**Background**

Farm contractors spray and spread from the air, and carry goods to places without roads. They need a folding electric quadcopter that lifts a tank or slung load, travels in a van and is set up by one person. The buyer runs a fleet and pays for its repairs. It is a middle-priced machine: cost matters, but so do days lost.

**Goals**

- Payload 50 kg, as a liquid tank or a cargo hook.
- Hover with full payload on 13 kW, for at least 12 minutes with a fifth of the charge left.
- Peak thrust at least 1.8 times the loaded weight, for gusts and recovery.
- Mass 31.5 kg without packs.
- Folded size within 1,000 mm wide, 1,150 mm long and 1,100 mm high.
- One person unfolds and locks it without tools, with no more than 100 N of hand force.
- Packs are exchanged without tools.
- A damaged rotor drive is replaced on its own, with hand tools.

**Constraints**

- It flies on two of the fleet's plug-in packs: 18 cells, 68.4 V nominal, 75.6 V full, 30 Ah, 13.8 kg each. Each is a plain upright box, 267 x 123 x 313 mm, with blade contacts.
- The arms hold one and a half times their peak load without lasting damage.
- The landing gear stands landings at three times the loaded weight.
- It works in drizzle, dust and fertiliser mist, and is hosed down daily.
- Volume is 400 a year.
- The maker assembles in house and has its own machine shop. Its regular suppliers cover castings, composites, electronics, forgings, mouldings, printed parts, rubber, sheet metal, springs and tube work.

**Design reasoning**

## Loads the design starts from

Payload is 50 kg and the packs weigh about 27.5 kg. The airframe comes to about 36 kg, so take-off mass is 113.5 kg and each rotor hovers at 113.5 × 9.81 / 4 = 278 N. I design for a peak of 590 N a rotor, 2.1 times hover.

## Design decisions

**1. Large, slow rotors.** Hover power falls as the propeller grows. Four 56 inch propellers need 18 N m at 1,560 rpm each: 18 × 163.4 rad/s × 4 = 11.8 kW at the shafts. A 48 inch propeller would need 56/48 times as much, which puts 13 kW of battery power at about 15 kW. Opened, the rotors stand 2.39 m apart across the diagonal, with over 200 mm between neighbouring tips.

**2. Direct drive.** A small geared motor would be lighter, but adds a wearing, sealed gearbox to each arm. I use an outrunner with a 138 x 25 mm stator, rated at 18 N m and 40 N m at peak. Hover takes all of the first; full thrust, at 2,300 rpm, takes 39 N m. Two sealed 6004 bearings carry the shaft. Thrust of 590 N is small beside their static rating of about 5 kN. But their centres are only 30 mm apart, so each newton-metre of tilting moment in forward flight loads both with 33 N; their life is to be tested. The controller bears 70 A steadily, against 13,000 / 68.4 / 4 = 48 A.

**3. Arms that cross as they fold.** Arms are 795 mm long in front and 773 mm behind.
- Folded straight up, they would stand over 1.4 m high. Straight down, they would hit the ground, as the hinges are under 600 mm up.
- On upright pins, both arms of a side would swing into the same space.
- Pins leaning 20.5 degrees, opposite ways front and rear, lift the front arm to 16 degrees above level and drop the rear one to 17 below. They cross beside the frame and rest in snap-in cradles. The folded craft measures about 875 x 1,035 x 955 mm.

**4. A bolted and bonded frame.** A welded frame would lose strength beside its welds and pull the hinges out of line. I join 60 mm high box beams of 6061-T6, 2 mm thick, with milled corner blocks. Their spigots have 0.3 mm a side for epoxy, and screws keep the joint from peeling. Peak thrust, 0.65 m outside the side beam, bends a crossbeam by 380 N m. That is about 70 MPa across the section at its 22 mm lead hole. The hole's edge sees some 2.3 times as much, 160 MPa, or 240 at one and a half times peak, against a yield of some 275.

**5. Arm tubes.** Carbon tube, 50 mm outside and 46 inside, carries 590 N × 0.70 m = 413 N m at the socket's mouth: 119 MPa. A close cross bolt at each end fixes the rotor's 4 degree cant, which gives yaw control. The socket's bolt pierces the tube near its top and bottom, where bending is highest, so this joint needs a test.

**6. A hinge without slack.** The leaning pin has a price: thrust tries to fold a front arm. About the pin this is 590 × sin 24.5° × 0.795 = 195 N m, plus 35 from the rotor's torque.
- A plain locking pin needs clearance, and would rattle and wear. A screwed clamp needs a tool or a strong hand. I use a link with an over-centre lever, which hooks a pin on the arm's socket.
- Shutting the lever preloads the link with an estimated 1.6 kN and draws the arm against two stop pins on disc springs. The springs take up wear, and shims correct them.
- At peak, the link of a front arm carries an estimated 5.3 kN and the stops stay pressed.
- Fork, socket, link and lever are 7075-T6. The 14 mm steel hinge pin runs in bronze bushes. If the stops took none of the bending across the pin, each bush would bear 427 N m / 43 mm = 10 kN. Its share of the latch's pull adds about 2 kN, which makes 57 MPa. The fork would then load one end of the pin with 427 N m / 68 mm + 2 kN = 8.3 kN, 12.5 mm from the bush's middle: 104 N m. In a 10 mm pin that would be 1,060 MPa, and about 1,600 at one and a half times peak, where 42CrMo4 yields at about 900. At 14 mm it is 390 and 580 MPa, so the pin holds without the stops. A wide washer carries its M8 nut over the hole.

**7. Folding blades.** Each blade swings on a bolt 47.5 mm from the axis, and centrifugal force spreads it. The bolt clamps a 10 mm steel sleeve, so tightening doesn't pinch the blade. A blade's estimated 5.2 kN pull puts 5,200 / (10 × 10) = 52 MPa on its PTFE-lined bush.

**8. Packs ahead, payload behind.** Packs on top of the frame would stand about 200 mm higher and make the craft top-heavy, so they stand in a sheet bay between the side beams and lift out upward. Their middle is 130 mm ahead of the frame's; the payload's first fixing is 81 mm behind it. 27.5 × 130 = 3,575 kg mm then nearly balances 50 × 81 = 4,050. Moulded guides hold the packs' corners and a strap holds each down. The power box stands between them, with a socket on each side.

**9. Landing gear.** Two bent loops of 30 x 2 mm 6063-T6 tube splay outward, tied by two braces.
- The craft must stand with only one pair of arms open. A pair weighs 10.6 kg, and the rest 14.8 kg, centred about 30 mm ahead of the frame's middle. With the front pair open and no packs, the centre of mass lies (10.6 × 795 + 10.6 × 290 + 14.8 × 30) / 36 = 332 mm ahead; with the rear pair open, (10.6 × 780 + 10.6 × 295 - 14.8 × 30) / 36 = 304 mm behind.
- Feet that reach 298 mm ahead and 330 behind would let it tip forward. So the loops kick out below the legs and carry the feet at 415 mm, with their pads' edges at 427. That leaves over 90 mm, enough for a push of about 50 N at the hinges' height. A harder push could still tip it, so the crew opens one side and then the other, and shuts the levers last.
- At three times the loaded weight, each foot carries 835 N. The tube swings out up to 81 mm beyond the foot, which bends it by 68 N m, about 60 MPa with the splay. The braces keep the legs' spread off the moulded leg sockets.

**10. Water, and air for cooling.** A sealed motor couldn't shed its heat. The rotor's cap has eight vanes that draw air up through plate and hub, past coated windings. Converter, speed controllers and status lamp are potted, and circuit boards varnished. Power box, canopy and rear cover close on foam seals. The shaft drains through its foot.

**11. Leads inside the arms.** Two power leads and a signal lead pass round a 30 mm roller at the hinge, clear of the pin, and on inside the tube. They end in one keyed plug at the pod.

## Making it, at 400 a year

- **Corner blocks, forks, sockets, latches, motor mounts, blade clamps:** milled from solid and anodised, as forging dies would be slow to pay back. Inside corners are rounded for the cutter.
- **Hubs, rotor caps, pins, shafts, bushes:** turned; hubs and caps are then milled.
- **Beams and braces:** sawn and drilled. **Loops:** bent at 66 mm radius, as a tight bend cracks the tube.
- **Bay, trays, motor plates:** laser-cut sheet; the bay is also bent and riveted.
- **Covers, guards, guides, leg sockets, power box, cradles:** injection moulded, as they carry wells, ribs and bosses. Most walls have 1 degree of draft or more, deep ones 0.6.
- **Blade holders and foot pads:** die-cut.
- **Bought:** tubes, blades, motor sets, speed controllers, bearings, disc springs, avionics, pack sockets, antennas.

## Assembly and service

1. Screw and dowel forks to corner blocks; bond and screw the frame in a squaring jig.
2. Build the landing gear and bolt it under the corners.
3. Hang the bay; add guides, straps, open power box, cradles and trays.
4. Build each motor: stator on hub, bearings with spacer, rotor from above, retainer from below.
5. Assemble pod, blades and socket on each tube; pin the arm to its fork and add the latch.
6. Draw in the leads, snap their contacts into the plugs with the guards open, check polarity and seal the grommets.
7. Close power box, nose, canopy and rear cover.

To change a pod, take off its guard (four screws), part the plug, and undo one cross bolt and three clamp screws. An arm change also means releasing the contacts from that plug.

## Check against the brief

| Target | Verdict |
|---|---|
| 50 kg payload | Missed for long climbs and hot days: hover takes the motors' whole steady rating and leaves no margin. They need a longer stator, which adds mass; its length has to be worked out for the longest climb on the hottest day. The load's centre must hang 81 mm behind the frame's middle, so a tank has to reach under the pack bay; hook and tank are not part of this design |
| 13 kW hover | To be tested; motors and controllers together must reach about 91% efficiency, and about 1.2 points more for each kilogram that the changes named here add, as hover power grows with mass to the power of 1.5 |
| 12 minutes | To be tested; 4.1 kWh × 0.8 / 13 kW gives 15 |
| Thrust 1.8 times weight | 590 / 278 = 2.1 by calculation; to be tested |
| 31.5 kg without packs | Missed: about 36 kg, before the changes named here. I see no cheap way to shed 4.5 kg: can the buyer live with it? |
| Folded size | Met: 875 x 1,035 x 955 mm, within 1,000 x 1,150 x 1,100 |
| Unfolding by hand, 100 N | Missed for the lock, which lacks a second catch and a switch. No tools needed; the lever takes an estimated 75 N, and freeing a front arm from its cradle (165 + 50) × 150 / 795 = 41 N at the pod, both to be tested |
| Two fleet packs | They fit by size, with 1 mm a side; the contacts are to be tested |
| Pack exchange | Met, with the arms open: each pack plugs in and is held by one hook-and-loop strap |
| Drive replaced alone | Met |
| Arms at 1.5 times peak | To be tested, at about 700 N m an arm; the hinge pin holds by calculation even without the stops, at 580 MPa against 900; the latch's 6 mm pins are the weak links, as they bend: their stress at that load, and the hardness it asks of their 420 steel, have to be worked out before release |
| Landing at three times weight | To be tested; the tube has a factor of about three, the moulded sockets are unproven |
| Drizzle, dust, mist and hosing | To be tested |
| 400 a year, middle price | Processes suit the volume; not costed, so the price isn't shown: parts and assembly must be costed before release |

A weak spot that must go:
- Each latch relies on its over-centre lever, with no second catch and no switch to report it open. Each needs a spring catch on the shut lever, and a switch that keeps the motors from starting until the lever is caught with the arm's pin in its hook. Where the catch finds room beside the folded arm, and how the switches' leads reach the flight controller, has to be worked out.

To the buyer: the model that follows doesn't have the latches' catches and switches or the longer stators yet. Latches and motors each hold up its release, as people could be hurt.

design.py (build123d, millimetres) builds the pieces and their assembly, and ends with product, the parts list, where each made piece names the folder of its shop programs. Its other words: bodies: what moves as one, the first standing still; joins: how the copies of a body hold; joints: a tree, each at 0 in the pose drawn; stops: copies that meet at the end of a range; followers: pushed along until they touch; springs: their two ends; cables: drawn only; order: each copy with the way it comes from, and how far; show: about six seconds of the product at work; carries: the load of its use; yearly: how many are made in a year; spec: the ratings, loads, sizes and flows of such a product; drives: what moves each axis; tools: tool points with their payload; balances: it walks, flies, swims or balances. Part 1 of 4:

FILE: design.py
"""Folding heavy-lift quadcopter: 50 kg payload, four 56 inch rotors."""

import math
from functools import cache

from build123d import *


CORNERS = [(1, -1), (-1, -1), (1, 1), (-1, 1)]  # signs of x and y: front right, front left, rear right, rear left, as seen from ahead
SIDES = (1, -1)
PITCH = {2.5: 0.45, 3: 0.5, 4: 0.7, 5: 0.8, 6: 1.0, 8: 1.25}
CLEAR = {2.5: 2.9, 3: 3.4, 4: 4.5, 5: 5.5, 6: 6.6, 8: 9.0}
DRAFT, DEEP_DRAFT, LEAD_IN = 1, 0.6, 1

# Centre frame
FRAME_Z, FRAME_X = 577, 200
BEAM_H, BEAM_WALL, BEAM_R, SIDE_BEAM_W, CROSSBEAM_W = 60, 2, 3, 30, 50
# Peak thrust, 590 N a rotor, bends each crossbeam by 380 N m and each side beam by 340. The spigots are bedded in epoxy, which takes up the tubes' tolerance and bears 5 MPa; screws keep it from peeling.
CORNER_W, CORNER_L, CORNER_WALL, SPIGOT_L, SPIGOT_PLAY, SPIGOT_ROWS = 50, 80, 12, 36, 0.3, (10, 26)
CORNER_ROOM, CORNER_WAY, CORNER_POCKET, SPIGOT_ROOM = (36, 44, 10.5), 16, (31, 40, 24), (20, 40, 9.5)
FORK_SCREWS, FORK_WAY_AT, FORK_WAY = [(y, z) for y in (-10, 33) for z in (14, -14)], (5, 0), 24
FORK_DOWELS, DOWEL = [(-22, 0), (31, 0)], (8, 14)  # they take the arm's twist off the fork's screws
CROSS_SCREW_Y, SIDE_SCREW_X, FORK_SCREW_WELL, LEG_TAP, COVER_TAP = 11, 6, 11, 9.5, 7.5
CROSS_WAY_X, LEAD_HOLE, EDGE_BUSH, RIVET_NUT = 95, 22, (19.5, 26, 7), {3: (5, 7), 5: (7, 9)}
PAYLOAD_Y = (81, 235)  # a hook beam or a tank's carrier hangs at the first, where 50 kg balances the packs; the second steadies a tank
LIMITER, SHORT_LIMITER = (8, 5, 12, 1), 3  # body and flange
FRAME_TOP, BEAM_X = FRAME_Z + BEAM_H / 2, FRAME_X - SIDE_BEAM_W / 2

# Arm folds
HINGE_X, HINGE_Y, HINGE_RISE, ARM_SWEEP, HINGE_TILT = 242, 340, 13, 40, 20.5
FOLD = {-1: 126.5, 1: 123.3}
ARM_L = {-1: 795, 1: 773}
TUBE_D, TUBE_WALL, TUBE_OFFSET, TUBE_START = 50, 2, 8, 28
TUBE_BORE, CROSS_HOLE = TUBE_D + 0.1, 4.1  # a close cross bolt at each end of a tube keeps the rotor's cant within half a degree
FORK_H, FORK_GAP, FORK_REACH, FORK_THROAT, FORK_WEB, FORK_FLANGE = 74, 58.2, 45, 22, 37.5, 8
FORK_BACK, FORK_ROUND, FORK_SLOT_R, FORK_BOSS_D, FORK_BOSS_H = ((FORK_REACH, -46), (-30, -59)), 12, 9.5, 26, 2
FORK_FRONT = [(FORK_REACH, 0), (37, 14, 6), (0, 22, 20), (-45, 19, 4), (-85, -13), (-85, -59)]
FORK_PANEL, FORK_PANEL_DEPTH = [(17, -30, 3.5), (38, -30, 3.5), (38, -2, 3.5), (17, 6, 3.5)], 2
FORK_WAY_DEPTH, FORK_TAP_DEPTH = 27, (24, 15)
FORK_WINDOW, LUG_H, LUG_GAP, LUG_R = (15, 24, 14), 50, 36, 9
PIN_D, PIN_HEAD, PIN_FLATS, BUSH_D, BUSH_L, BUSH_FLANGE = 14, (22, 4), 19, 18, 14, (24, 1)  # the pin bears an arm's bending even without the stops
HINGE_WASHER = (8.4, 24, 2)  # carries the M8 nut over the pin's wider hole
SOCKET_H, SOCKET_TAIL_R, SOCKET_BLOCK, SOCKET_END, SOCKET_R, SOCKET_WAY = 56, 17, 22, 93, 29, 40
SOCKET_GAP, SOCKET_FLANGE, SOCKET_LUG, SOCKET_ROUND, SOCKET_SCREW_WELL = 34, (5, 45.5), (47.5, 20), 14, 8
SOCKET_SCREWS, SOCKET_CROSS_X, SOCKET_SPOT, SOCKET_SPOT_D, SLIT = [(65, -41.5), (80, -41.5)], 78, 27, 14, 1.5
SOCKET_CELLS_X, SOCKET_CELL, SOCKET_CELL_AT, SOCKET_CELL_DEPTH = (26.5, 33, 39.5), (5, 8), (11, 18), (4, 5)
ROLLER_D, ROLLER_WALL, ROLLER_PLAY = 30, 1.6, 0.5  # the leads bend round it, clear of the hinge pin
# The open stop is two pins on disc springs. With the lever shut they press with 2.4 kN, and the shim under each stack corrects that; the flange meets the fork before the discs are flat.
STOP_PINS, STOP_HEAD, STOP_WELL, STOP_BAR, STOP_TRAVEL, STOP_GAP = [(-37.5, s * 29) for s in SIDES], (12.8, 2.5), 13, (16, 10.5), 0.7, 0.1
DISC, DISC_STACK, STOP_SHIM = (6.2, 12.5, 0.7), 5, (6, 12, 0.5)
SOCKET_FACE, STOP_SEAT = FORK_REACH + STOP_GAP, FORK_REACH - STOP_TRAVEL + STOP_HEAD[1]
STOP_FLOOR, STOP_BACK = STOP_SEAT + DISC_STACK + STOP_SHIM[2], SOCKET_FACE + STOP_BAR[1]
STOP_PIN_GRIP = STOP_BACK - STOP_SEAT

# Latch: 75 N on the lever preloads the link with 1.6 kN. Peak thrust raises that to 5.3 kN on a front arm (230 N m) and lowers it to 0.4 kN on a rear one (80 N m), so no link slackens and no stop lifts off.
LINK_PIN, LINK_L, LINK_REST, LINK_OPEN = (FORK_REACH, -55), 74, 90, 112
LINK_W, LINK_END_W, LINK_SLOT, LINK_SPRING_GAP, LINK_EAR_R, LINK_STOP = 35.6, 22, 12.7, 25, 6, 6.5
LINK_BULGE, LINK_FLOOR, LINK_BRIDGE, LINK_TAPER, LINK_SPRING_ROOM, LINK_SLOT_FROM = 19, 10, (58, 66), (44, 64), 8, 22
LATCH_PIN_D, LATCH_PIN_HEAD, CLIP_GROOVE = 6, (10, 2.5), (5, 0.75)
LINK_PIN_GRIP, LEVER_PIN_GRIP = LUG_H + 0.1, LINK_END_W + 0.1
LEVER_W, LEVER_NOSE, LEVER_NOSE_H, LEVER_HUB_R, LEVER_AJAR, LEVER_PAST = 12, 24, 5.5, 6.5, 33, 4
LEVER_HORN, LEVER_LIP, LEVER_NOTCH, LEVER_HEEL = 5, 2, 6.1, 10  # the lever opens no further than lets its horn land on the catch pin and lead it into the notch
CATCH_R, CATCH_GAP, CATCH_FOOT, CATCH_PRESS, LINK_POCKET_W = 5.5, 13.2, 74, 0.03, SOCKET_LUG[1] + 1
SPRING_WIRE, SPRING_D, SPRING_COILS = 1, 8.4, (2.5, 12)

# Motor pods
POD_CANT = 4
MOUNT_W, MOUNT_TOP, MOUNT_FROM, MOUNT_SEAT, MOUNT_TO, MOUNT_LUG, MOUNT_SLAB, MOUNT_ROUND = 56, 30, -120, -45, 30, (20, 40), 9, 12
MOUNT_SCREWS_X, MOUNT_SCREW_Z, MOUNT_WINDOW = (-104, -81, -58), -34, (17, 36)
MOUNT_CROSS_X, MOUNT_POCKET = -70, (-115, -51, 16, 25.5, 8)
MOUNT_ROOT_R, MOUNT_SHOULDER, MOUNT_WAY = 8, 2, 40  # the motor's rails sweep into a shoulder, on which the tube butts and through which the leads leave it
MOUNT_ROOT_X, MOUNT_WAY_Z = MOUNT_SEAT + MOUNT_SHOULDER, TUBE_WALL + (MOUNT_WAY - TUBE_D) / 2  # under the leads the way is flush with the tube's bore
HUB_SCREW, PLATE_T, PLATE_R = 23, 3, 70
HUB_Z = MOUNT_TOP + PLATE_T
STATOR_D, STATOR_BORE, STATOR_H, STATOR_Z, TEETH, MAGNETS, END_TURN = 138, 92, 25, 45.5, 36, 42, 5
HUB_TOP, HUB_BOSS_D, HUB_FLANGE_D, HUB_RIM, HUB_WEB_Z, HUB_WINDOW_D = 75, 50, 98, 3, 43, 14
BEARING, BEARING_PRESS, SHAFT_PRESS = (20, 42, 12), 0.02, 0.04  # 6004, sealed, C3, set with retaining compound
BELL_D, BELL_FROM, BELL_SEAM, BELL_TOP, BELL_IRON, AIR_GAP = 150, 42, 74, 90, 3, 0.6
CAP_T, CAP_BOSS_D, CAP_SPIGOT, VENTS, VENT_Z, VENT_H, VENT_CUTTER, VENT_CUT = 2, 52, 2.5, 16, 80, 7, 25, 7
VANES, VANE_T, VANE_ROOT = VENTS // 2, 2.5, 6.2  # they stiffen the cap, and draw air up through plate and hub
SHAFT_D, SHAFT_HEAD, SHAFT_PILOT, RETAINER = BEARING[0] + 0.01, (27, 3), (19, 8, 14), (27, 4)
SHAFT_TAP, SHAFT_WELL, SPACER_BORE, SLEEVE_BORE, CAP_SHOULDER = 10, 48, 20.25, 6.2, (26, 2)
SHAFT_DRAIN = 3  # rain leaves the shaft's open bore through its foot and the retainer
SPACER_COLLAR = (35.2, 2)  # keeps the spacer in line for the shaft
RETAINER_SCREWS = [(s * 5.5, 0) for s in SIDES]  # off the axis, so that neither sense of turning undoes them
BLADE_BOLT_Y, CLAMP_W, CLAMP_FLOOR, CLAMP_SEAT, CLAMP_WALL, CLAMP_SCREW = 47.5, 36, 96, 110, 5, (11, 15)
SADDLE_R = 4
CLAMP_POCKET = (15, 30, 14)  # a ring under each blade's seat
ROOT_T, ROOT_R, WASHER_T, BRIDGE_T, BRIDGE_W, SLEEVE_D, SLEEVE_SEAT, SLEEVE_LEAD = 13, 17, 1, 8, 32, 10, 3, 0.4
BLADE_FOLD, BLADE_STOP = 92, 93
# Each bolt clamps its sleeve. A blade's 5.2 kN pull bears on its bush with 52 MPa, and its flap moment, 90 N m at peak, on the thrust washers with 30 MPa; both bear 140.
BLADE_PLAY, BLADE_BUSH = 0.1, (12, 10)
BLADE_SPRING, BRIDGE_RECESS = (10.5, 18, 0.8, 2), (18.5, 1.5)  # pressed from 2 to 1.6, it gives 220 N for the blade's friction
BRIDGE_Z, CLAMP_L = CLAMP_SEAT + ROOT_T + 2 * WASHER_T + BLADE_PLAY, 2 * BLADE_BOLT_Y + CLAMP_W
BRIDGE_SKIRT, BRIDGE_BEVEL, BRIDGE_POCKET = 4, 2, (73, 14, 2)
BRIDGE_HOLLOW = (20, 8)
SKIRT_R, SKIRT_BACK = 3, 1.5  # the skirt's ends sweep into the bridge, and stand back so that this clears blade and thrust washer
CLAMP_TOP, BRIDGE_L = BRIDGE_Z - BRIDGE_SKIRT, CLAMP_L
# Blade: radius from its bolt, leading edge, trailing edge, thickness, pitch angle, droop
BLADE_ROWS = [(30, 16, -16, 12, 0, 0), (55, 21, -28, 11, 8, 0), (90, 30, -57, 10, 16, 0), (150, 36, -58, 9, 17, 0), (280, 35, -49, 7, 14, 2),
              (430, 30, -38, 5.5, 11, 6), (560, 24, -30, 4, 9, 11), (625, 19, -26, 3, 8, 17), (663, -3, -25, 1.6, 7, 27)]
BLADE_CAMBER = 0.07  # of the chord: 600 N and 39 N m at 2300 rpm; 278 N and 18 N m in hover with packs and 50 kg, at 1560 rpm
ROTOR_TURN = {-1: 0, 1: -4}
ESC_X, ESC_L, ESC_W, ESC_H, ESC_FIN, LAMP = -101, 42, 104, 32, 8, (11, 54, 28)
LAMP_SCREWS, LAMP_WELL = [(s * 21, 6) for s in SIDES], (5, 6)
ESC_SCREWS, ESC_WAY = [(ESC_X + x, y) for x in (-15, 15) for y in (-44, 44)], (39, 22, 18)
ESC_CONTACTS = [(5, -3, 7), (-5, -3, 7), (0, 4.5, 5)]  # in each keyed socket: along, outward and diameter; plus, minus and signal on one side, the phases on the other
PHASE_WAY, PHASE_PITCH = (-46.5, 39), 6
GUARD_WALL, GUARD_TOP, GUARD_STEP, GUARD_FLOOR, GUARD_SEAM, GUARD_SCREWS = 2.2, 40, -62, 3, 0.3, [(-36, 19), (6, 19)]
# Guard plans by height: nose, its corner, cheek, side corner, rear corner, tail and its middle
GUARD_ROWS = {44: [(74, 0), (72, 16), (55, 51), (29, 69), (-20, 74), (-122, 50), (-124, 0)],
              12: [(101, 0), (100, 22), (73, 58), (36, 83), (-22, 83), (-122, 54), (-124, 0)],
              -60: [(93, 0), (90, 29), (61, 48), (32, 61), (-22, 61), (-122, 42), (-124, 0)]}
GUARD_CHIN, GUARD_KEEL, GUARD_BELLY, GUARD_WINDOW = ((98, -19), 29), (27, -54), [(36, -37), (100, -27)], (-98, -26, -50, -39)
GUARD_VENT = [(-96, 5, 3), (-112, 1, 3), (-114, -27, 3), (-98, -27, 3)]
GUARD_HOLE, GUARD_HOLES = 4.5, {25: (19, 31, 43), 1: (78, 63, 46, 22, 3, -16, -35), -21: (72, 57, 41, 22, 3, -16, -35)}

# Blade holder, strap and arm cradles
HOLDER_T, HOLDER_FREE, HOLDER_DOWN = 12, -670, 180
HOLDER_SET = dict(zip(CORNERS, [(-430, 3), (-495, 1), (-428, 11), (-428, 11)]))  # each is pushed on by hand: how far from the rotor, and how turned
HOLDER_EDGE = [(-32, -68, 4), (-91, -25, 4), (-100, 96, 6), (-71, 165, 14), (70, 133, 25), (85, 110, 15), (60, 32, 4), (34, 8, 3), (0, 0), (-6, -36, 3)]
HOLDER_WINDOW = [(-85, 92, 3), (-63, 150, 4), (72, 119, 5), (56, 62, 3)]
STRAP_AT, STRAP_W, STRAP_T, STRAP_L, STRAP_HANG = 262, 22, 1.5, 112, 37
CRADLE_AT, CRADLE_T, CRADLE_WEB, CRADLE_FOOT, CRADLE_SCREW = 150, 24, 4, (LIMITER[1], 26, 58), 21
CRADLE_LIPS, CRADLE_HOLE = (-52, 76), LIMITER[0] - 0.3  # in 74 Shore D the lips let go at about 165 N; the folded arm pulls with 50

# Landing gear
LEG_D, LEG_WALL, LEG_SPLAY, LEG_RAKE, TRACK, SKID_Z = 30, 2, 10.5, 9.8, 556, 26
LEG_BEND = 66  # wider than 50, which would crack the tube
LEG_Y, KNEE_Z, LEG_STOP, LEG_SCREW = 348, 200, 10, 38
# The outer corners are cut off by their bends, which end 430 from the middle. The feet beside them keep the craft standing with only its front or only its rear arms open.
SKID = [(-597, SKID_Z), (-250, SKID_Z), (-100, 130), (140, 130), (264, SKID_Z), (597, SKID_Z)]
BRACE_Z, BRACE_D, BRACE_WALL, BRACE_START = 281, 20, 1.5, 24
TEE_L, TEE_WALL, TEE_REACH, TEE_EAR, TEE_SLIT, TEE_EARS, TEE_PIN = 54, 3, 63, 4.5, 2, [(31, 22), (22, -24)], 55
FEET_Y, COLLAR_L, COLLAR_WALL, COLLAR_EAR_Z, PAD = (-415, 415), 26, 3.5, 24, (20, 24, 6)
LEG_SOCKET_L, LEG_SOCKET_WALL, LEG_FLANGE, LEG_FLANGE_T = 62, 3.6, (-31, 19, -32, 38), 4.4
LEG_FLANGE_SCREWS, LEG_PINCH = [(9, 30), (-23, 30), (-23, -23)], (24, -51)
LEG_CORNER_BOLT = (12, -25.5)  # the leg leans over this corner, so its bolt comes down through the corner block

# Pack bay
BAY_T, BAY_R, BAY_FLOOR, BAY_FROM, BAY_TO, BAY_WALL_TOP, BAY_FLANGE = 1.5, 2, 398, -316, 56, 526, 20
HEX_D, HEX_PITCH, HEX_ROW, HEX_FIRST = 28, 44, 40, 20
BAY_X, BAY_MID, BAY_TOP = FRAME_X - SIDE_BEAM_W, (BAY_FROM + BAY_TO) / 2, FRAME_TOP - BEAM_R
BAY_RIVET_X, BAY_RIVET_Z, RIVET_AT, RIVET_HOLE, BAY_NOTCH = (-147, -49, 49, 147), (430, 510), 12, 4.1, -298
PACK, PACK_Y, PACK_PAD, PACK_PAD_Y = (267, 123, 313), 116, (12, 5), (61, 173)
GUIDE_W, GUIDE_H, GUIDE_WALL, GUIDE_SCREW, GUIDE_Z, GUIDE_DROP = 42, 38, 3.2, 13, FRAME_Z - 12, 16
GUIDE_SEAT, GUIDE_HORN, GUIDE_LOW, GUIDE_BAR = 46, 12, 22, (3, 11, 9)  # the strap's bar: set back, wide and high
PACK_PLAY, PACK_STRAP = 1, (25, 1.5)
BOX_W, BOX_H, BOX_T, BOX_RIM, BOX_SCREW = 64, 52.5, 2.2, 3.2, (15, 13)
LID_T, LID_LIP, LID_SEAL, LID_SCREWS = 2.5, (1.6, 6), (3, 2), [(x, s * 37.5) for x in (-150, -55, 55, 150) for s in SIDES]  # the seal is free, then squeezed
BARRIER, BOSS, BOSS_PILOT = (54, 124, 2.2, 37), (7, 12), 2.7  # the lid's ribs between plus and minus; bosses for tapping screws
BUS_BOARD, BUS_POSTS, BUS_LIFT = (212, 56, 2), [(x, s * 22.5) for x in (-81, 0, 81) for s in SIDES], 9
PACK_SOCKET, PACK_SOCKET_SCREW, PACK_SOCKET_TAIL, SOCKET_Z = (70, 20, 34), 28, (28, 21, 14), 30
# Terminals for ring lugs. Each quarter of the board has one pole: a pack's terminal, whose lug points inward, and two arms', whose lugs point outward.
# Thread, side and height; the arms' two sizes keep plus and minus from being swapped
PACK_TERMINAL, ARM_TERMINAL = (8, 16, 13), {1: (6, 13, 10), -1: (5, 10.2, 9)}
PACK_TERMINAL_AT, ARM_TERMINAL_AT = (64, 17), [(81, 9), (97, 20)]
PIN_FIELD, SUPPLY_PLUG = (2.54, 1.5), (44, -5)
BOX_Z = FRAME_TOP - LID_T - LID_SEAL[1] - BOX_H

# Covers
COVER_WALL, TRAY_T, CLINCH_HOLE = 2.5, 1.5, 4.2
SEAM_Z = FRAME_TOP + TRAY_T
NOSE_PLAN = [(111, -498), (178, -459), (207, -383)]
CANOPY_REAR, CANOPY_LEAN, SHOULDER_Z, SHOULDER_RISE = -310, 5, 626, (0.16, 0.105)
HUMP_ROWS, HUMP_DIP, HUMP_SLOPE, HUMP_REAR = [(-505, 109, 638), (-460, 116, 657), (-410, 123, 671), (-360, 128, 678), (-305, 131, 674)], 6, 35, -330
CANOPY_SCREWS = [(s * x, y) for x, y in ((89, -483), (137, -392), (159, -454)) for s in SIDES]
SHOULDER_SCREWS = [(s * 183, y) for y in (-373, -325) for s in SIDES]  # into the corner blocks, so that the canopy stiffens its tray
COVER_SEAL, TRAY_INSET = (4, 4, 0.6), 3.5  # a foam strip on each tray: wide, high, and how far the cover's wall presses into it
CREASE_Z, CHEEK_Z, CHIN_Z, CHIN_X, NOSE_REAR, NOSE_SLOPES = 578, 551, 528, (105, 131), -382, (35, 27)
NOSE_SCREWS = [(s * x, y) for x, y in ((168, -451), (120, -395)) for s in SIDES]
GRILLE_SLOTS, GRILLE_PITCH, GRILLE_SLOT, GRILLE_BACK, GRILLE_WALL = 10, 19.6, 12, -466, 2
LENS, LENS_PRISM, BEZEL, BEZEL_OUT = (19.5, 10, 23), 4, (29, 14.5, 28, 22, 8), 3
TAIL_PLAN = [(187, 316), (187, 425), (181, 450), (110, 472)]
TAIL_SHOULDER, TAIL_TOP, TAIL_HUMP = 633, 666, (152, 132)
TAIL_SCREWS = [(s * x, y) for x, y in ((173, 386), (95, 458)) for s in SIDES]
STUB_AT, STUB, WHIP_AT, WHIP_TIP, ANTENNA_HOLE = (162, 415), (39, 35, 40), (166, 436), 337, 8.4

# Avionics: centre, and length, width and height
CONTROLLER, RECEIVER, CONVERTER, NAVIGATOR = ((0, -352), (100, 64, 24)), ((-102, 425), (54, 40, 15)), ((0, -434), (90, 50, 24)), ((0, 410), (90, 56, 20))
HUB_BOARD_AT, HUB_BOARD, HUB_POST, TRAY_WAY = (10, -444), (100, 50, 1.6), 8 - TRAY_T, (86, -425)
HUB_POSTS = [(x, y) for x in (-45, 45) for y in (-20, 20)]
HUB_PLUGS = {"front right": (33, 15), "front left": (-33, 15), "rear right": (38, 2), "rear left": (-38, 2), "lamp": (18, -18), "supply": (33, -13), "navigator": (-38, -12),
             "controller": (0, 24), "receiver": (-19, 18)}
PLUG_PITCH, PLUG_Z, PLUG_H = 16, 6.5, 10
STATUS_LAMP = ((0, -478), (36, 14, 22))
BREATHER_AT, BREATHER_HOLE, BREATHER = (-TRAY_WAY[0], TRAY_WAY[1]), 8, (16, 0.3)  # the barometer under the sealed canopy breathes into the nose, out of the rain


def sin(degrees):
    return math.sin(math.radians(degrees))


def cos(degrees):
    return math.cos(math.radians(degrees))


def tan(degrees):
    return math.tan(math.radians(degrees))


def polar(radius, angle, about=(0, 0)):
    return about[0] + radius * cos(angle), about[1] + radius * sin(angle)


def outline(points, plane=Plane.XY):
    """A sketch through corners (x, y) or (x, y, radius)."""
    with BuildSketch(plane) as sketch:
        Polygon(*[p[:2] for p in points], align=None)
        for x, y, radius in [p for p in points if len(p) > 2]:
            fillet(sketch.vertices().sort_by_distance((x, y, 0))[0], radius)
    return sketch.sketch


def panel(x0, x1, y0, y1, radius=0, plane=Plane.XY):
    return outline([(x, y, radius) if radius else (x, y) for x, y in ((x0, y0), (x1, y0), (x1, y1), (x0, y1))], plane)


def rounds(points, d, plane=Plane.XY):
    with BuildSketch(plane) as sketch:
        with Locations(*points):
            Circle(d / 2)
    return sketch.sketch


def slot(at, length, width, angle=0, plane=Plane.XY):
    with BuildSketch(plane) as sketch:
        with Locations(at):
            SlotOverall(length, width, rotation=angle)
    return sketch.sketch


def hexagons(points, d, plane=Plane.XY):
    with BuildSketch(plane) as sketch:
        with Locations(*points):
            RegularPolygon(d / 2, 6)
    return sketch.sketch


def cut(sketch, depth, both=False):
    extrude(sketch, depth, both=both, mode=Mode.SUBTRACT)


def drill(plane, points, d, depth):
    """Holes from the plane, against its normal."""
    cut(rounds(points, d, plane), -depth)


def tap(plane, points, size, depth):
    """Blind threads, drilled three pitches deeper."""
    drill(plane, points, size, depth)
    drill(plane, points, size - PITCH[size], depth + 3 * PITCH[size])


def turned(profile):
    """A round piece about z, from corners (radius, z)."""
    with BuildPart() as piece:
        revolve(outline(profile, Plane.XZ), Axis.Z)
    return piece.part


def ring(bore, d, height):
    return turned([(bore / 2, 0), (d / 2, 0), (d / 2, height), (bore / 2, height)])


def cone(plane, at, d, length, draft=DRAFT):
    """A boss or core pin that starts at d and narrows along the plane's normal."""
    return Solid.make_cone(d / 2, d / 2 - length * tan(draft), length, plane.shift_origin(plane.from_local_coords(at)))


def faceted(planes, wall=0):
    """What lies behind all planes, and a wall's thickness further in."""
    with BuildPart() as body:
        Box(2000, 2000, 2000)
        for plane in planes:
            split(bisect_by=plane.offset(-wall), keep=Keep.BOTTOM)
    return body.part


def facet(at, bearing, slope=0):
    """A plane through a point that faces the bearing (from +x), and looks up by the slope."""
    return Plane(at, z_dir=(cos(bearing) * cos(slope), sin(bearing) * cos(slope), sin(slope)))


def flank(a, b, z, slope):
    """The facet over the edge from a to b of a plan that runs anticlockwise."""
    return facet((*a, z), math.degrees(math.atan2(b[1] - a[1], b[0] - a[0])) - 90, slope)


def mirrored(piece, plane):
    with BuildPart() as other:
        add(piece.mirror(plane))
    return other.part


def seat(origin, up):
    """The place of a screw, nut or washer whose z points along up."""
    return Plane(origin, z_dir=up).location


def point(place, *at):
    return (place * Pos(*at)).position


def way(place, *along):
    return point(place, *along) - place.position


# Where the joints lie


def corner_place(sx, sy):
    """x outward, y toward the side beam."""
    return Plane((sx * FRAME_X, sy * HINGE_Y, FRAME_Z), x_dir=(sx, 0, 0), z_dir=(0, 0, -sx * sy)).location


def hinge_place(sx, sy):
    """x along the open arm, y the way it folds, z along the pin."""
    along = Vector(sx * cos(ARM_SWEEP), sy * sin(ARM_SWEEP), 0)
    folds = Vector(sx * sin(ARM_SWEEP) * cos(HINGE_TILT), -sy * cos(ARM_SWEEP) * cos(HINGE_TILT), -sy * sin(HINGE_TILT))
    return Plane((sx * HINGE_X, sy * HINGE_Y, FRAME_Z - sy * HINGE_RISE), x_dir=along, z_dir=along.cross(folds)).location


def upright(sx, sy):
    """Turns z upward on the two hinges that lie upside down."""
    return Rot(0 if sx * sy < 0 else 180, 0, 0)


def arm_place(sx, sy):
    return hinge_place(sx, sy) * Rot(0, 0, FOLD[sy])


def link_place(sx, sy):
    return hinge_place(sx, sy) * Pos(*LINK_PIN) * Rot(0, 0, LINK_REST)


def lever_place(sx, sy):
    return link_place(sx, sy) * Pos(LINK_L, 0) * Rot(0, 0, -LEVER_AJAR)


def pod_roll(sx, sy):
    return sx * sy * (POD_CANT - sy * HINGE_TILT)


def pod_place(sx, sy):
    """x outward along the tube, z along the rotor's axis, which is canted for yaw."""
    return arm_place(sx, sy) * Pos(ARM_L[sy], -TUBE_OFFSET) * upright(sx, sy) * Rot(pod_roll(sx, sy), 0, 0)


def rotor_place(sx, sy):
    return pod_place(sx, sy) * Rot(0, 0, -sx * sy * ROTOR_TURN[sy])


def blade_place(sx, sy, side):
    return rotor_place(sx, sy) * Pos(0, side * BLADE_BOLT_Y, CLAMP_SEAT + WASHER_T) * Rot(0, 0, side * (90 + BLADE_FOLD))


def holder_place(sx, sy):
    at, turn = HOLDER_SET[sx, sy]
    return pod_place(sx, sy) * Pos(at, 0) * Plane((0, 0, 0), x_dir=(0, sx, 0), z_dir=(sx, 0, 0)).location * Rot(0, 0, turn)


def cradle_place(sx, sy):
    """On the side beam's face: x outward, y away from the beam's middle, z along the tube."""
    centre, along = point(arm_place(sx, sy), CRADLE_AT, -TUBE_OFFSET), way(arm_place(sx, sy), 1, 0)
    return Plane((sx * FRAME_X, centre.Y, centre.Z), x_dir=(sx, 0, 0), z_dir=Vector(0, along.Y, along.Z) * -sx).location


def cradle_sizes(sy):
    """How far the tube lies outside the beam's face, and beyond its middle."""
    centre = point(arm_place(1, sy), CRADLE_AT, -TUBE_OFFSET)
    return centre.X - FRAME_X, abs((centre.Z - FRAME_Z) / way(cradle_place(1, sy), 0, 1).Z)


def cradle_screws(sx, sy):
    return [point(cradle_place(sx, sy), 0, -cradle_sizes(sy)[1], s * CRADLE_SCREW) for s in SIDES]


def strap_place(sx):
    arm = arm_place(sx, -1)
    along = way(arm, 1, 0)
    hangs = Vector(sx * sin(STRAP_HANG), 0, -cos(STRAP_HANG))
    return Plane(point(arm, STRAP_AT, -TUBE_OFFSET), x_dir=hangs - along * hangs.dot(along), z_dir=along * -sx).location


def gear_point(sx, y, z):
    return Vector(sx * (TRACK / 2 - (z - SKID_Z) * tan(LEG_SPLAY)), y, z)


def leg_point(sx, sy, z):
    return gear_point(sx, sy * (LEG_Y + (FRAME_Z - BEAM_H / 2 - z) * tan(LEG_RAKE)), z)


def leg_top(sx, sy):
    return leg_point(sx, sy, FRAME_Z - BEAM_H / 2)


def leg_place(sx, sy):
    """Under the corner: z up the leg, x inward and square to the side loop."""
    return Plane(leg_top(sx, sy), x_dir=(-sx * cos(LEG_SPLAY), 0, -sin(LEG_SPLAY)), z_dir=leg_top(sx, sy) - leg_point(sx, sy, 0)).location


def under_corner(sx, sy, points):
    """Points of a leg socket's flange."""
    return [leg_top(sx, sy) + Vector(sx * x, -sy * y, 0) for x, y in points]


def loop_place(sx):
    """x along the skid, y up the splayed plane of the loop."""
    return Plane(gear_point(sx, 0, SKID_Z), x_dir=(0, 1, 0), z_dir=(cos(LEG_SPLAY), 0, sx * sin(LEG_SPLAY))).location


def tee_place(sx, sy):
    """x along the brace, y toward the leg's top."""
    inward = Vector(-sx, 0, 0)
    return Plane(leg_point(sx, sy, BRACE_Z), x_dir=inward, z_dir=inward.cross(way(leg_place(sx, sy), 0, 0, 1))).location


def collar_place(sx, y):
    """z along the skid, y up."""
    return Plane(gear_point(sx, y, SKID_Z), x_dir=(1, 0, 0), z_dir=(0, -1, 0)).location


TEE_ANGLE = way(leg_place(1, -1), 0, 0, 1).get_angle(Vector(-1, 0, 0))
TEE_LEG = Plane((0, 0, 0), x_dir=(0, 0, 1), z_dir=(cos(TEE_ANGLE), sin(TEE_ANGLE), 0))
FORK_FOOT = Plane(hinge_place(1, -1).inverse() * corner_place(1, -1) * Plane.YZ.location)  # the corner block's face, seen from the fork
THROAT = Plane((0, 0, 0), x_dir=(0, 0, 1), z_dir=(FORK_FOOT.z_dir.X, FORK_FOOT.z_dir.Y, 0)).offset(-FORK_THROAT)
THROAT_CORNER = THROAT.origin + THROAT.y_dir * ((-FORK_WEB - THROAT.origin.Y) / THROAT.y_dir.Y)
CROSS_HALF, SIDE_HALF = FRAME_X - CORNER_W, HINGE_Y - CORNER_L / 2
CROSS_SCREWS = [(sx * (CROSS_HALF - row), s * CROSS_SCREW_Y) for sx in SIDES for row in SPIGOT_ROWS for s in SIDES]
SIDE_SCREWS = [(s * SIDE_SCREW_X, sy * (SIDE_HALF - row)) for sy in SIDES for row in SPIGOT_ROWS for s in SIDES]
PAYLOAD_SCREWS = [(y + s * GUIDE_SCREW, GUIDE_Z) for y in PAYLOAD_Y for s in SIDES]
GUIDE_SCREWS = [(BAY_MID + s * PACK_Y + y, GUIDE_Z) for s in SIDES for y in (-GUIDE_SCREW, GUIDE_SCREW)]
BOX_SCREWS = [(BAY_MID + s * BOX_SCREW[0], FRAME_Z + BOX_SCREW[1]) for s in SIDES]
BAY_WALLS = [(BAY_FROM, 1), (BAY_MID, 1), (BAY_TO, -1)]  # y of each cross wall's face, and the way its flanges point
BAY_RIVETS = [(y + s * RIVET_AT, z) for y, s in BAY_WALLS for z in BAY_RIVET_Z]
FLOOR_RIVETS = [(x, y + s * RIVET_AT) for y, s in BAY_WALLS for x in BAY_RIVET_X]


# Centre frame


CORNER_PLAN = Plane(corner_place(1, -1))
*CORNER_LEG_SCREWS, CORNER_BOLT = [tuple(CORNER_PLAN.to_local_coords(p))[:2] for p in under_corner(1, -1, [*LEG_FLANGE_SCREWS, LEG_CORNER_BOLT])]
CORNER_COVER_SCREWS = [(x - FRAME_X, y + HINGE_Y) for x, y in SHOULDER_SCREWS if x > 0]
CORNER_BOLTS = [tuple(under_corner(*c, [LEG_CORNER_BOLT])[0])[:2] for c in CORNERS]
CORNER_CROSS_SCREWS = [(-CORNER_W - row, s * CROSS_SCREW_Y) for row in SPIGOT_ROWS for s in SIDES]
CORNER_SIDE_SCREWS = [(s * SIDE_SCREW_X - SIDE_BEAM_W / 2, CORNER_L / 2 + row) for row in SPIGOT_ROWS for s in SIDES]


def make_corner_block():
    """Joins crossbeam, side beam, fork and leg; it serves either way up. Its window gives a key the inner fork screws, and a finger the leads."""
    half, top = CORNER_L / 2, BEAM_H / 2
    plug, inner = BEAM_WALL + SPIGOT_PLAY, Plane.YZ.offset(-CORNER_W - SPIGOT_L)
    side_end, side_x = Plane.XZ.offset(-half - SPIGOT_L), -SIDE_BEAM_W / 2
    with BuildPart() as corner:
        extrude(panel(-CORNER_W, 0, -half, half), top, both=True)
        extrude(panel(plug - CROSSBEAM_W / 2, CROSSBEAM_W / 2 - plug, plug - top, top - plug, 2, inner), SPIGOT_L)
        extrude(panel(plug - SIDE_BEAM_W, -plug, plug - top, top - plug, 2, side_end), SPIGOT_L)
        chamfer(corner.faces().sort_by(Axis.X)[0].edges() + corner.faces().sort_by(Axis.Y)[-1].edges(), LEAD_IN)
        width, height, radius = CORNER_ROOM
        cut(panel(-width / 2, width / 2, -height / 2, height / 2, radius, inner), SPIGOT_L + CORNER_W - CORNER_WALL)
        width, height, depth = CORNER_POCKET
        cut(panel(-CORNER_WALL - width, -CORNER_WALL, -height / 2, height / 2, 10.5, Plane.XZ.offset(half)), -depth)
        width, height, radius = SPIGOT_ROOM
        cut(panel(side_x - width / 2, side_x + width / 2, -height / 2, height / 2, radius, side_end), SPIGOT_L)
        cut(rounds([(side_x, 0)], CORNER_WAY, side_end), half + SPIGOT_L - FORK_WAY_AT[0])
        drill(Plane.YZ, [FORK_WAY_AT], FORK_WAY, CORNER_WALL)
        drill(Plane.YZ, FORK_SCREWS, CLEAR[6], CORNER_WALL)
        drill(Plane.YZ.offset(-CORNER_WALL), FORK_SCREWS[2:], FORK_SCREW_WELL, CORNER_W)
        drill(Plane.YZ, FORK_DOWELS, DOWEL[0], CORNER_WALL)
        cut(rounds(CORNER_CROSS_SCREWS + CORNER_SIDE_SCREWS, 5), top, both=True)
        for points, size, depth in ((CORNER_LEG_SCREWS, 5, LEG_TAP), (CORNER_COVER_SCREWS, 3, COVER_TAP)):
            tap(Plane.XY.offset(-top).reverse(), [(x, -y) for x, y in points], size, depth)
            tap(Plane.XY.offset(top), points, size, depth)
        cut(rounds([CORNER_BOLT], CLEAR[5]), top, both=True)
    return corner.part


def box_section(width, height, plane):
    with BuildSketch(plane) as section:
        RectangleRounded(width, height, BEAM_R)
        RectangleRounded(width - 2 * BEAM_WALL, height - 2 * BEAM_WALL, BEAM_R - BEAM_WALL, mode=Mode.SUBTRACT)
    return section.sketch


def make_crossbeam():
    with BuildPart() as beam:
        extrude(box_section(CROSSBEAM_W, BEAM_H, Plane.YZ), CROSS_HALF, both=True)
        cut(rounds(CROSS_SCREWS, CLEAR[5]), BEAM_H, both=True)
        cut(rounds([(s * CROSS_WAY_X, 0) for s in SIDES], LEAD_HOLE), BEAM_H)
        cut(rounds([(x, y + HINGE_Y) for x, y in case_screws(CONTROLLER)], RIVET_NUT[3][0]), BEAM_H)
    return beam.part


@cache
def make_right_side_beam():
    outer, inner = Plane.YZ.offset(SIDE_BEAM_W / 2), Plane.YZ.offset(BEAM_WALL - SIDE_BEAM_W / 2)
    with BuildPart() as beam:
        extrude(box_section(SIDE_BEAM_W, BEAM_H, Plane.XZ), SIDE_HALF, both=True)
        cut(rounds(SIDE_SCREWS, CLEAR[5]), BEAM_H, both=True)
        drill(outer, [(p.Y, p.Z - FRAME_Z) for sy in SIDES for p in cradle_screws(1, sy)], RIVET_NUT[5][0], BEAM_WALL)
        drill(inner, [(y, z - FRAME_Z) for y, z in GUIDE_SCREWS + BOX_SCREWS + PAYLOAD_SCREWS], RIVET_NUT[5][0], BEAM_WALL)
        drill(inner, [(BAY_MID, 0)], LEAD_HOLE, BEAM_WALL)
    return beam.part


def make_left_side_beam():
    return mirrored(make_right_side_beam(), Plane.YZ)


# Arm folds


def fork_back():
    """The plane across the fork's back, x outward from it."""
    (x0, y0), (x1, y1) = FORK_BACK
    return Plane((x0, y0, 0), x_dir=(y0 - y1, x1 - x0, 0), z_dir=(x0 - x1, y0 - y1, 0))


@cache
def make_right_fork():
    x, y = LINK_PIN
    top, gap, r, ((x0, y0), (x1, y1)) = FORK_H / 2, FORK_GAP / 2, FORK_SLOT_R, FORK_BACK
    back = lambda at: y0 + (at - x0) * (y1 - y0) / (x1 - x0)
    with BuildPart() as fork:
        extrude(outline([FORK_BACK[0], *FORK_FRONT, FORK_BACK[1]]), top, both=True)
        for s in SIDES:
            corner = [(-FORK_ROUND, s * top), (1, s * top), (1, s * (top - FORK_ROUND))]
            with BuildSketch(fork_back().offset(10)) as edge:
                Polygon(*corner, (0, s * (top - FORK_ROUND)), (-FORK_ROUND, s * (top - FORK_ROUND)), align=None)
                with Locations((-FORK_ROUND, s * (top - FORK_ROUND))):
                    Circle(FORK_ROUND, mode=Mode.SUBTRACT)
            cut(edge.sketch, -100)
        extrude(outline([(20, -45), (20, back(20)), (31, back(31), 7), (36, y - LUG_R, 2), (x + LUG_R, y - LUG_R, LUG_R - 0.5), (x + LUG_R, y + LUG_R, 3), (x, y + LUG_R), (x, -45)]),
                LUG_H / 2, both=True)
        extrude(rounds([(0, 0)], FORK_BOSS_D), top + FORK_BOSS_H, both=True)
        for s in SIDES:
            cut(outline(FORK_PANEL, Plane.XY.offset(s * top)), -s * FORK_PANEL_DEPTH)
        cut(panel(THROAT_CORNER.X, 80, -gap, gap, r, Plane.XZ.offset(FORK_WEB)), -80)
        cut(panel(-gap, gap, -100, (THROAT_CORNER - THROAT.origin).dot(THROAT.y_dir), r, THROAT), 80)
        cut(panel(-90, -20, -LUG_GAP / 2, LUG_GAP / 2, 0, Plane.YZ.offset(x - LINK_STOP)), 30)
        cut(slot((FORK_WINDOW[0], 0), *FORK_WINDOW[1:], 90, Plane.XZ.offset(FORK_WEB)), 30)
        split(bisect_by=FORK_FOOT)
        cut(panel(-90, 90, -90, 90, 0, FORK_FOOT) - panel(2 - CORNER_L / 2, 70, -BEAM_H / 2, BEAM_H / 2, 5, FORK_FOOT), FORK_FLANGE)
        cut(rounds([(0, 0)], PIN_D), FORK_H, both=True)
        cut(rounds([LINK_PIN], LATCH_PIN_D), FORK_H, both=True)
        foot = FORK_FOOT.reverse()
        drill(foot, [(FORK_WAY_AT[0], 0)], FORK_WAY, FORK_WAY_DEPTH)
        drill(foot, FORK_DOWELS, DOWEL[0], DOWEL[1] / 2 + 1)
        drill(foot, FORK_DOWELS, DOWEL[0] - 0.25, DOWEL[1] / 2 + 2)
        drill(foot, [(u, -v) for u, v in FORK_SCREWS if v > 0], 6, FORK_TAP_DEPTH[0])
        tap(foot, [(u, -v) for u, v in FORK_SCREWS if v < 0], 6, FORK_TAP_DEPTH[1])
    return fork.part


def make_left_fork():
    return mirrored(make_right_fork(), Plane.XY)


CATCH = (LINK_PIN[0] + LINK_L - LEVER_NOSE * cos(LEVER_PAST) - 0.05, LINK_PIN[1] - LEVER_NOSE * sin(LEVER_PAST))
LINK_SHELF = LEVER_NOSE_H / cos(LEVER_PAST) + (LINK_L - LINK_BRIDGE[0]) * tan(LEVER_PAST)  # where the shut lever lies on the link


def tube_seat(mouth, depth):
    """The bore for an arm tube with its lead-in, against the plane's normal."""
    r = TUBE_BORE / 2
    return mouth.location * turned([(0, -depth), (r, -depth), (r, -LEAD_IN), (r + LEAD_IN, 0), (0, 0)])


def catch_side():
    """The two cheeks on the socket's lug that carry the catch pin."""
    (x, y), r, lug = CATCH, CATCH_R, -SOCKET_LUG[0]
    return outline([(CATCH_FOOT - 8, lug + 2), (CATCH_FOOT - 8, lug), (CATCH_FOOT, lug, 4.2), (x - 2, y - r, 5), (x + r, y - r, r - 0.5), (x + r, y + r, 3), (SOCKET_END, y + r), (SOCKET_END, lug + 2)])


def socket_sleeve(plane, bar=False):
    """The sleeve's section with its lug, or with the bar that holds the stops."""
    axis, (lug, lug_w), r = -TUBE_OFFSET, SOCKET_LUG, SOCKET_R - 0.5
    with BuildSketch(plane) as sleeve:
        with Locations((axis, 0)):
            Circle(r)
        with Locations((axis - 20, 0)):
            Rectangle(2 * (lug + axis - 20), lug_w)
        if bar:
            with Locations((STOP_PINS[0][0], 0)):
                SlotOverall(FORK_H, STOP_BAR[0], rotation=90)
        offset(amount=6.2)
        offset(amount=-6.2)  # rounds the inside corners for the cutter
        for s in SIDES if bar else ():
            add(panel(-lug, -SOCKET_FLANGE[1], s * lug_w / 2, s * FORK_H), mode=Mode.SUBTRACT)
    return sleeve.sketch


def make_tube_socket():
    top, axis, flange_t = SOCKET_H / 2, -TUBE_OFFSET, SOCKET_FLANGE[0]
    inner, outer, (lug, lug_w) = axis + SOCKET_R, axis - SOCKET_R, SOCKET_LUG
    with BuildPart() as socket:
        with BuildSketch():
            Circle(SOCKET_TAIL_R)
            Polygon(polar(SOCKET_TAIL_R, 100), polar(SOCKET_TAIL_R, 230), (SOCKET_BLOCK, outer), (SOCKET_FACE, outer), (SOCKET_FACE, inner), (SOCKET_BLOCK, inner), align=None)
        extrude(amount=top, both=True)
        extrude(outline([(outer, -top, SOCKET_ROUND), (inner, -top), (inner, top), (outer, top, SOCKET_ROUND)], Plane.YZ), 60, both=True, mode=Mode.INTERSECT)
        extrude(panel(-SOCKET_FLANGE[1], inner, -FORK_H / 2, FORK_H / 2, STOP_BAR[0] / 2, Plane.YZ.offset(SOCKET_FACE)), flange_t)
        extrude(socket_sleeve(Plane.YZ.offset(SOCKET_FACE + flange_t), bar=True), STOP_BACK - SOCKET_FACE - flange_t)
        extrude(socket_sleeve(Plane.YZ.offset(STOP_BACK)), SOCKET_END - STOP_BACK)
        extrude(catch_side(), lug_w / 2, both=True)
        cut(panel(CATCH_FOOT - 10, 120, -80, -lug), CATCH_GAP / 2, both=True)
        cut(rounds([CATCH], LATCH_PIN_D), lug_w, both=True)
        cut(rounds(STOP_PINS, STOP_WELL, Plane.YZ.offset(SOCKET_FACE)), STOP_FLOOR - SOCKET_FACE)
        drill(Plane.YZ.offset(STOP_BACK), STOP_PINS, LATCH_PIN_D, STOP_BAR[1])
        add(tube_seat(Plane.YZ.offset(SOCKET_END).shift_origin((SOCKET_END, axis, 0)), SOCKET_END - TUBE_START), mode=Mode.SUBTRACT)
        drill(Plane.YZ.offset(TUBE_START), [(axis, 0)], SOCKET_WAY, TUBE_START - SOCKET_BLOCK)
        cut(panel(-60, 40, -SOCKET_GAP / 2, SOCKET_GAP / 2, 0, Plane.YZ.offset(SOCKET_BLOCK)), -50)
        cut(panel(0, 120, -80, axis), SLIT / 2, both=True)
        cut(rounds([(0, 0)], BUSH_D), top, both=True)
        cut(rounds([(SOCKET_CROSS_X, axis)], CROSS_HOLE), 40, both=True)
        cut(rounds(SOCKET_SCREWS, SOCKET_SCREW_WELL, Plane.XY.offset(-lug_w / 2)), -20)
        (w, h), (in_y, in_z) = SOCKET_CELL, SOCKET_CELL_AT
        for s in SIDES:
            cut(rounds([(SOCKET_CROSS_X, axis)], SOCKET_SPOT_D, Plane.XY.offset(s * SOCKET_SPOT)), s * 5)
            for x in SOCKET_CELLS_X:
                cut(panel(x - w / 2, x + w / 2, outer + in_y - h / 2, outer + in_y + h / 2, 2.2, Plane.XY.offset(s * (top - SOCKET_CELL_DEPTH[0]))), s * 5)
                cut(panel(x - w / 2, x + w / 2, s * in_z - h / 2, s * in_z + h / 2, 2.2, Plane.XZ.offset(-outer - SOCKET_CELL_DEPTH[1])), 6)
        cut(rounds(SOCKET_SCREWS, CLEAR[4]), -lug_w)
        cut(rounds(SOCKET_SCREWS, 4), lug_w)
    return socket.part


def hinge_bush_profile():
    r, bore, (flange, t) = BUSH_D / 2 + 0.015, PIN_D / 2, BUSH_FLANGE
    return [(bore, t), (bore, -BUSH_L), (r - 0.4, -BUSH_L), (r, 0.8 - BUSH_L), (r, 0), (flange / 2, 0), (flange / 2, 0.3), (flange / 2 + 0.3 - t, t)]


def make_hinge_bush():
    return turned(hinge_bush_profile())


def make_lead_roller():
    """Hub, web and rim; it runs on the bushes' inner ends."""
    half, hub, rim, t = SOCKET_GAP / 2 - ROLLER_PLAY / 2, (BUSH_D + ROLLER_PLAY) / 2, ROLLER_D / 2, ROLLER_WALL
    lean = half * tan(DRAFT)
    upper = [(hub, 0), (hub + lean, half), (hub + t, half), (hub + t + lean, t / 2), (rim - t - lean, t / 2), (rim - t, half), (rim - lean, half), (rim, 0)]
    return turned(upper + [(r, -z) for r, z in upper[-2:0:-1]])


PIN_GRIP, PIN_THREAD = FORK_H + 2 * FORK_BOSS_H - 2.5, 15


def hinge_pin_profile():
    r, head, t, tip = PIN_D / 2 - 0.02, PIN_HEAD[0] / 2, PIN_HEAD[1], -PIN_GRIP - PIN_THREAD
    return [(0, tip), (3.2, tip), (4, tip + 0.8), (4, -PIN_GRIP - 2), (3.1, -PIN_GRIP - 2), (3.1, -PIN_GRIP), (r - 0.4, -PIN_GRIP), (r, 0.4 - PIN_GRIP), (r, 0), (head, 0), (head, t - 1), (head - 1, t), (0, t)]

def make_hinge_pin():
    with BuildPart() as pin:
        add(turned(hinge_pin_profile()))
        for s in SIDES:
            cut(panel(-12, 12, s * PIN_FLATS / 2, s * 12), PIN_HEAD[1])
    return pin.part


def latch_pin_profile(grip, head=LATCH_PIN_HEAD):
    r, (head, t), (groove, w) = LATCH_PIN_D / 2 - 0.02, head, CLIP_GROOVE
    tip = -grip - w - 2
    return [(0, tip), (r - 0.4, tip), (r, tip + 0.4), (r, -grip - w), (groove / 2, -grip - w), (groove / 2, -grip), (r, -grip), (r, 0), (head / 2, 0), (head / 2, t - 0.6), (head / 2 - 0.6, t), (0, t)]


def make_link_pin():
    return turned(latch_pin_profile(LINK_PIN_GRIP))


def make_lever_pin():
    return turned(latch_pin_profile(LEVER_PIN_GRIP))


def make_stop_pin():
    return turned(latch_pin_profile(STOP_PIN_GRIP, STOP_HEAD))


def catch_pin_profile():
    return dowel_profile(LATCH_PIN_D + CATCH_PRESS, SOCKET_LUG[1])


def make_catch_pin():
    return turned(catch_pin_profile())


def make_stop_spring():
    """Three nested pairs of discs, as fitted; the wide rim at z = 0 lies under the pin's head."""
    bore, rim, pair, t = DISC[0] / 2, DISC[1] / 2, DISC_STACK / 3, 2 * DISC[2]
    return turned([(rim, 0), (rim, t), (bore + 0.3, pair), (rim, 2 * pair - t), (rim, 2 * pair + t), (bore, 3 * pair), (bore, 3 * pair - t), (rim - 0.3, 2 * pair), (bore, pair + t), (bore, pair - t)])


def link_side():
    heel = polar(10, 360 - math.degrees(math.acos(-LINK_STOP / 10)) + LINK_OPEN - LINK_REST)
    with BuildSketch() as side:
        with Locations((0, 0), (LINK_L, 0)):
            Circle(LINK_EAR_R)
        Polygon((0, LINK_EAR_R), (-4.5, -3), heel, (4, -6), (9, -7.5), (24, -LINK_BULGE), (46, -LINK_BULGE), (LINK_L + 2, -5.6), (LINK_L, LINK_EAR_R), (20, LINK_EAR_R - 1), (17, LINK_STOP), (9, LINK_STOP), align=None)
        fillet(side.vertices().sort_by_distance((4, -6, 0))[0], 4.2)
        fillet(side.vertices().filter_by(lambda v: v.Y < 0.1 - LINK_BULGE), 5)
    return side.sketch


def make_latch_link():
    half, end, gap = LINK_W / 2, LINK_END_W / 2, LINK_SLOT / 2
    (start, stop), pocket = LINK_BRIDGE, LINK_POCKET_W / 2
    with BuildPart() as link:
        extrude(link_side(), half, both=True)
        plan = [(-15, half), (LINK_TAPER[0], half), (LINK_TAPER[1], end, 7), (90, end)]
        extrude(outline(plan + [(p[0], -p[1], *p[2:]) for p in plan[::-1]], Plane.XZ), 30, both=True, mode=Mode.INTERSECT)
        cut(panel(-30, LINK_SPRING_ROOM, -LINK_SPRING_GAP / 2, LINK_SPRING_GAP / 2, 3.2, Plane.XZ), 30, both=True)
        cut(panel(LINK_SLOT_FROM, start, -pocket, pocket, 3.2, Plane.XZ.offset(LINK_FLOOR)), -30)
        cut(panel(LINK_SLOT_FROM, 100, -gap, gap, 3.2, Plane.XZ.offset(LINK_SHELF)), -30)
        cut(panel(stop, 100, -gap, gap, 0, Plane.XZ), 30, both=True)
        cut(rounds([(0, 0), (LINK_L, 0)], LATCH_PIN_D), half, both=True)
    return link.part


def lever_side():
    """Notch and horn toward -x, the handle toward +x, and a heel that meets the link when it is open."""
    a, h, notch, gap = LEVER_NOSE, LEVER_NOSE_H, LEVER_NOTCH / 2, LINK_L - LINK_BRIDGE[1]
    heel = lambda y: polar(math.hypot(gap, y), math.degrees(math.atan2(y, -gap)) + LEVER_AJAR)
    root = (heel(0)[0] + (-h - heel(0)[1]) * -tan(LEVER_AJAR), -h, 2.7)
    with BuildSketch() as side:
        add(outline([(0, LEVER_HUB_R, 20), (-8, h, 10), (LEVER_LIP - a, h, 1), (LEVER_LIP - a, 0), (-a, -notch), (-a - LEVER_HORN, -notch, 1), (-a - LEVER_HORN, -h, 1), root, (*heel(-LEVER_HEEL), 1),
                     (6, -LEVER_HEEL - 2, 2), (12, -3.5, 5), (30, -2, 30), (45, -4, 3.2), (47, -9, 1), (52, -8, 1.5), (50, 2, 4), (30, 5, 40), (12, 4.5, 10)]))
        add(rounds([(-a, 0)], LEVER_NOTCH), mode=Mode.SUBTRACT)
    return side.sketch


def make_latch_lever():
    with BuildPart() as lever:
        extrude(lever_side(), LEVER_W / 2, both=True)
        cut(rounds([(0, 0)], LATCH_PIN_D), LEVER_W, both=True)
    return lever.part


SPRING_BOW, SPRING_TAIL = (18.6, -15.65), (-8.5, LINK_STOP - 0.5)


def make_latch_spring():
    """Double torsion spring: its bow lies on the link's back, its tails on the fork."""
    r, wire, (near, far) = SPRING_D / 2, SPRING_WIRE / 2, SPRING_COILS
    with BuildPart() as spring:
        for s in SIDES:
            with Locations((0, 0, s * (near + far) / 2)):
                Cylinder(r + wire, far - near)
                Cylinder(r - wire, far - near, mode=Mode.SUBTRACT)
            for a, b, z in ((polar(r, 270), SPRING_BOW, near + 1), (polar(r, 85), SPRING_TAIL, far - 1)):
                extrude(rounds([(0, 0)], SPRING_WIRE, Plane((*a, s * z), z_dir=Vector(b) - Vector(a))), math.dist(a, b))
        extrude(rounds([SPRING_BOW], SPRING_WIRE + 0.02), near + 1 + wire, both=True)
    return spring.part


def arm_tube(sy):
    length = ARM_L[sy] + MOUNT_SEAT - TUBE_START
    with BuildPart() as tube:
        extrude(rounds([(0, 0)], TUBE_D, Plane.YZ) - rounds([(0, 0)], TUBE_D - 2 * TUBE_WALL, Plane.YZ), length)
        cut(rounds([(SOCKET_CROSS_X - TUBE_START, 0)], CROSS_HOLE), TUBE_D, both=True)
        for sx in SIDES:  # it is drilled for the right pod and for the left
            roll = pod_roll(sx, sy)
            cut(rounds([(0, 0)], CROSS_HOLE, Plane((ARM_L[sy] + MOUNT_CROSS_X - TUBE_START, 0, 0), z_dir=(0, cos(roll), sin(roll)))), TUBE_D, both=True)
    return tube.part


def make_front_arm_tube():
    return arm_tube(-1)


def make_rear_arm_tube():
    return arm_tube(1)


def cradle(sy):
    """A ribbed jaw that the folded tube snaps into."""
    reach, lift = cradle_sizes(sy)
    (foot_t, foot_w, foot_l), half, r, centre = CRADLE_FOOT, CRADLE_T / 2, TUBE_D / 2, (reach, 0)
    edge = [(-3, -lift - 27), (13, -lift - 27, 3), (reach - 10, -52, 30), (reach + 28, -39, 3), (reach + 31, -27, 2), polar(r - 0.2, CRADLE_LIPS[0], centre), centre,
            polar(r - 0.2, CRADLE_LIPS[1], centre), (reach + 23, 30, 2), (reach + 23, 46, 2), (reach - 22, 46, 3), (reach - 40, 0, 10), (-3, -lift + 30)]
    cells = [[(reach + x, y), (reach + x + 8, y + rise), (reach + x + 8, 42), (reach + x, 42)] for x, y, rise in ((-21, 22, 5), (-10, 28, 1.5), (1, 29.5, 2), (12, 32, 2))]
    cells += [[(reach - 37, -3), (reach - 29.5, -3), (reach - 28, 10), (reach - 24, 18), (reach - 29, 18)], [(5, -lift + 34), (5, -lift + 3), (reach - 22, -36), (reach - 22, -22), (reach - 30, -7), (reach - 39, -7)],
              [(5, -lift - 1.5), (5, -lift - 22), (11, -lift - 22), (reach - 22, -55), (reach - 22, -40.5)], [(reach - 18, -25), (reach - 18, -51), (reach, -44), (reach, -30)],
              [(reach + 4, -30), (reach + 4, -43), (reach + 24, -36), (reach + 25, -30)]]
    with BuildPart() as jaw:
        extrude(outline(edge), half, taper=DRAFT)
        add(Solid.make_cone(r, r + half * tan(6), half, Plane((*centre, 0))), mode=Mode.SUBTRACT)
        for cell in cells:
            extrude(outline(cell, Plane.XY.offset(half)), CRADLE_WEB / 2 - half, taper=DRAFT, mode=Mode.SUBTRACT)
        extrude(panel(-3, foot_t + 0.3, -lift - foot_w / 2, -lift + foot_w / 2), foot_l / 2, taper=DRAFT)
        split(bisect_by=Plane.YZ)
        cut(rounds([(-lift, CRADLE_SCREW)], CRADLE_HOLE, Plane.YZ), 10)
        mirror(about=Plane.XY)
    return jaw.part


def make_front_cradle():
    return cradle(-1)


def make_rear_cradle():
    return cradle(1)


def holder_face():
    with BuildSketch() as face:
        add(outline(HOLDER_EDGE))
        add(outline(HOLDER_WINDOW), mode=Mode.SUBTRACT)
        Circle(TUBE_D / 2 - 0.3, mode=Mode.SUBTRACT)
        with PolarLocations(TUBE_D / 2 + 1, 3, 75, 150):
            Circle(8, mode=Mode.SUBTRACT)
    return face.sketch


def make_blade_holder():
    with BuildPart() as holder:
        extrude(holder_face(), HOLDER_T / 2, both=True)
    return holder.part


def make_strap():
    r = TUBE_D / 2
    with BuildPart() as strap:
        extrude(rounds([(0, 0)], TUBE_D + 2 * STRAP_T) - rounds([(0, 0)], TUBE_D), STRAP_W / 2, both=True)
        extrude(outline([(2, -STRAP_W / 2), (STRAP_L, -STRAP_W / 2, 8), (STRAP_L, STRAP_W / 2, 8), (2, STRAP_W / 2)], Plane.XZ.offset(r)), STRAP_T)
        extrude(panel(24, 42, -STRAP_W / 2 - 3, STRAP_W / 2 + 3, 3, Plane.XZ.offset(r - 1)), 5)
    return strap.part


# Motor pods

HUB_SCREWS = [(x * HUB_SCREW, y * HUB_SCREW) for x in SIDES for y in SIDES]
CLAMP_SCREWS = [(x * CLAMP_SCREW[0], y * CLAMP_SCREW[1]) for x in SIDES for y in SIDES]
BLADE_BOLTS = [(0, s * BLADE_BOLT_Y) for s in SIDES]
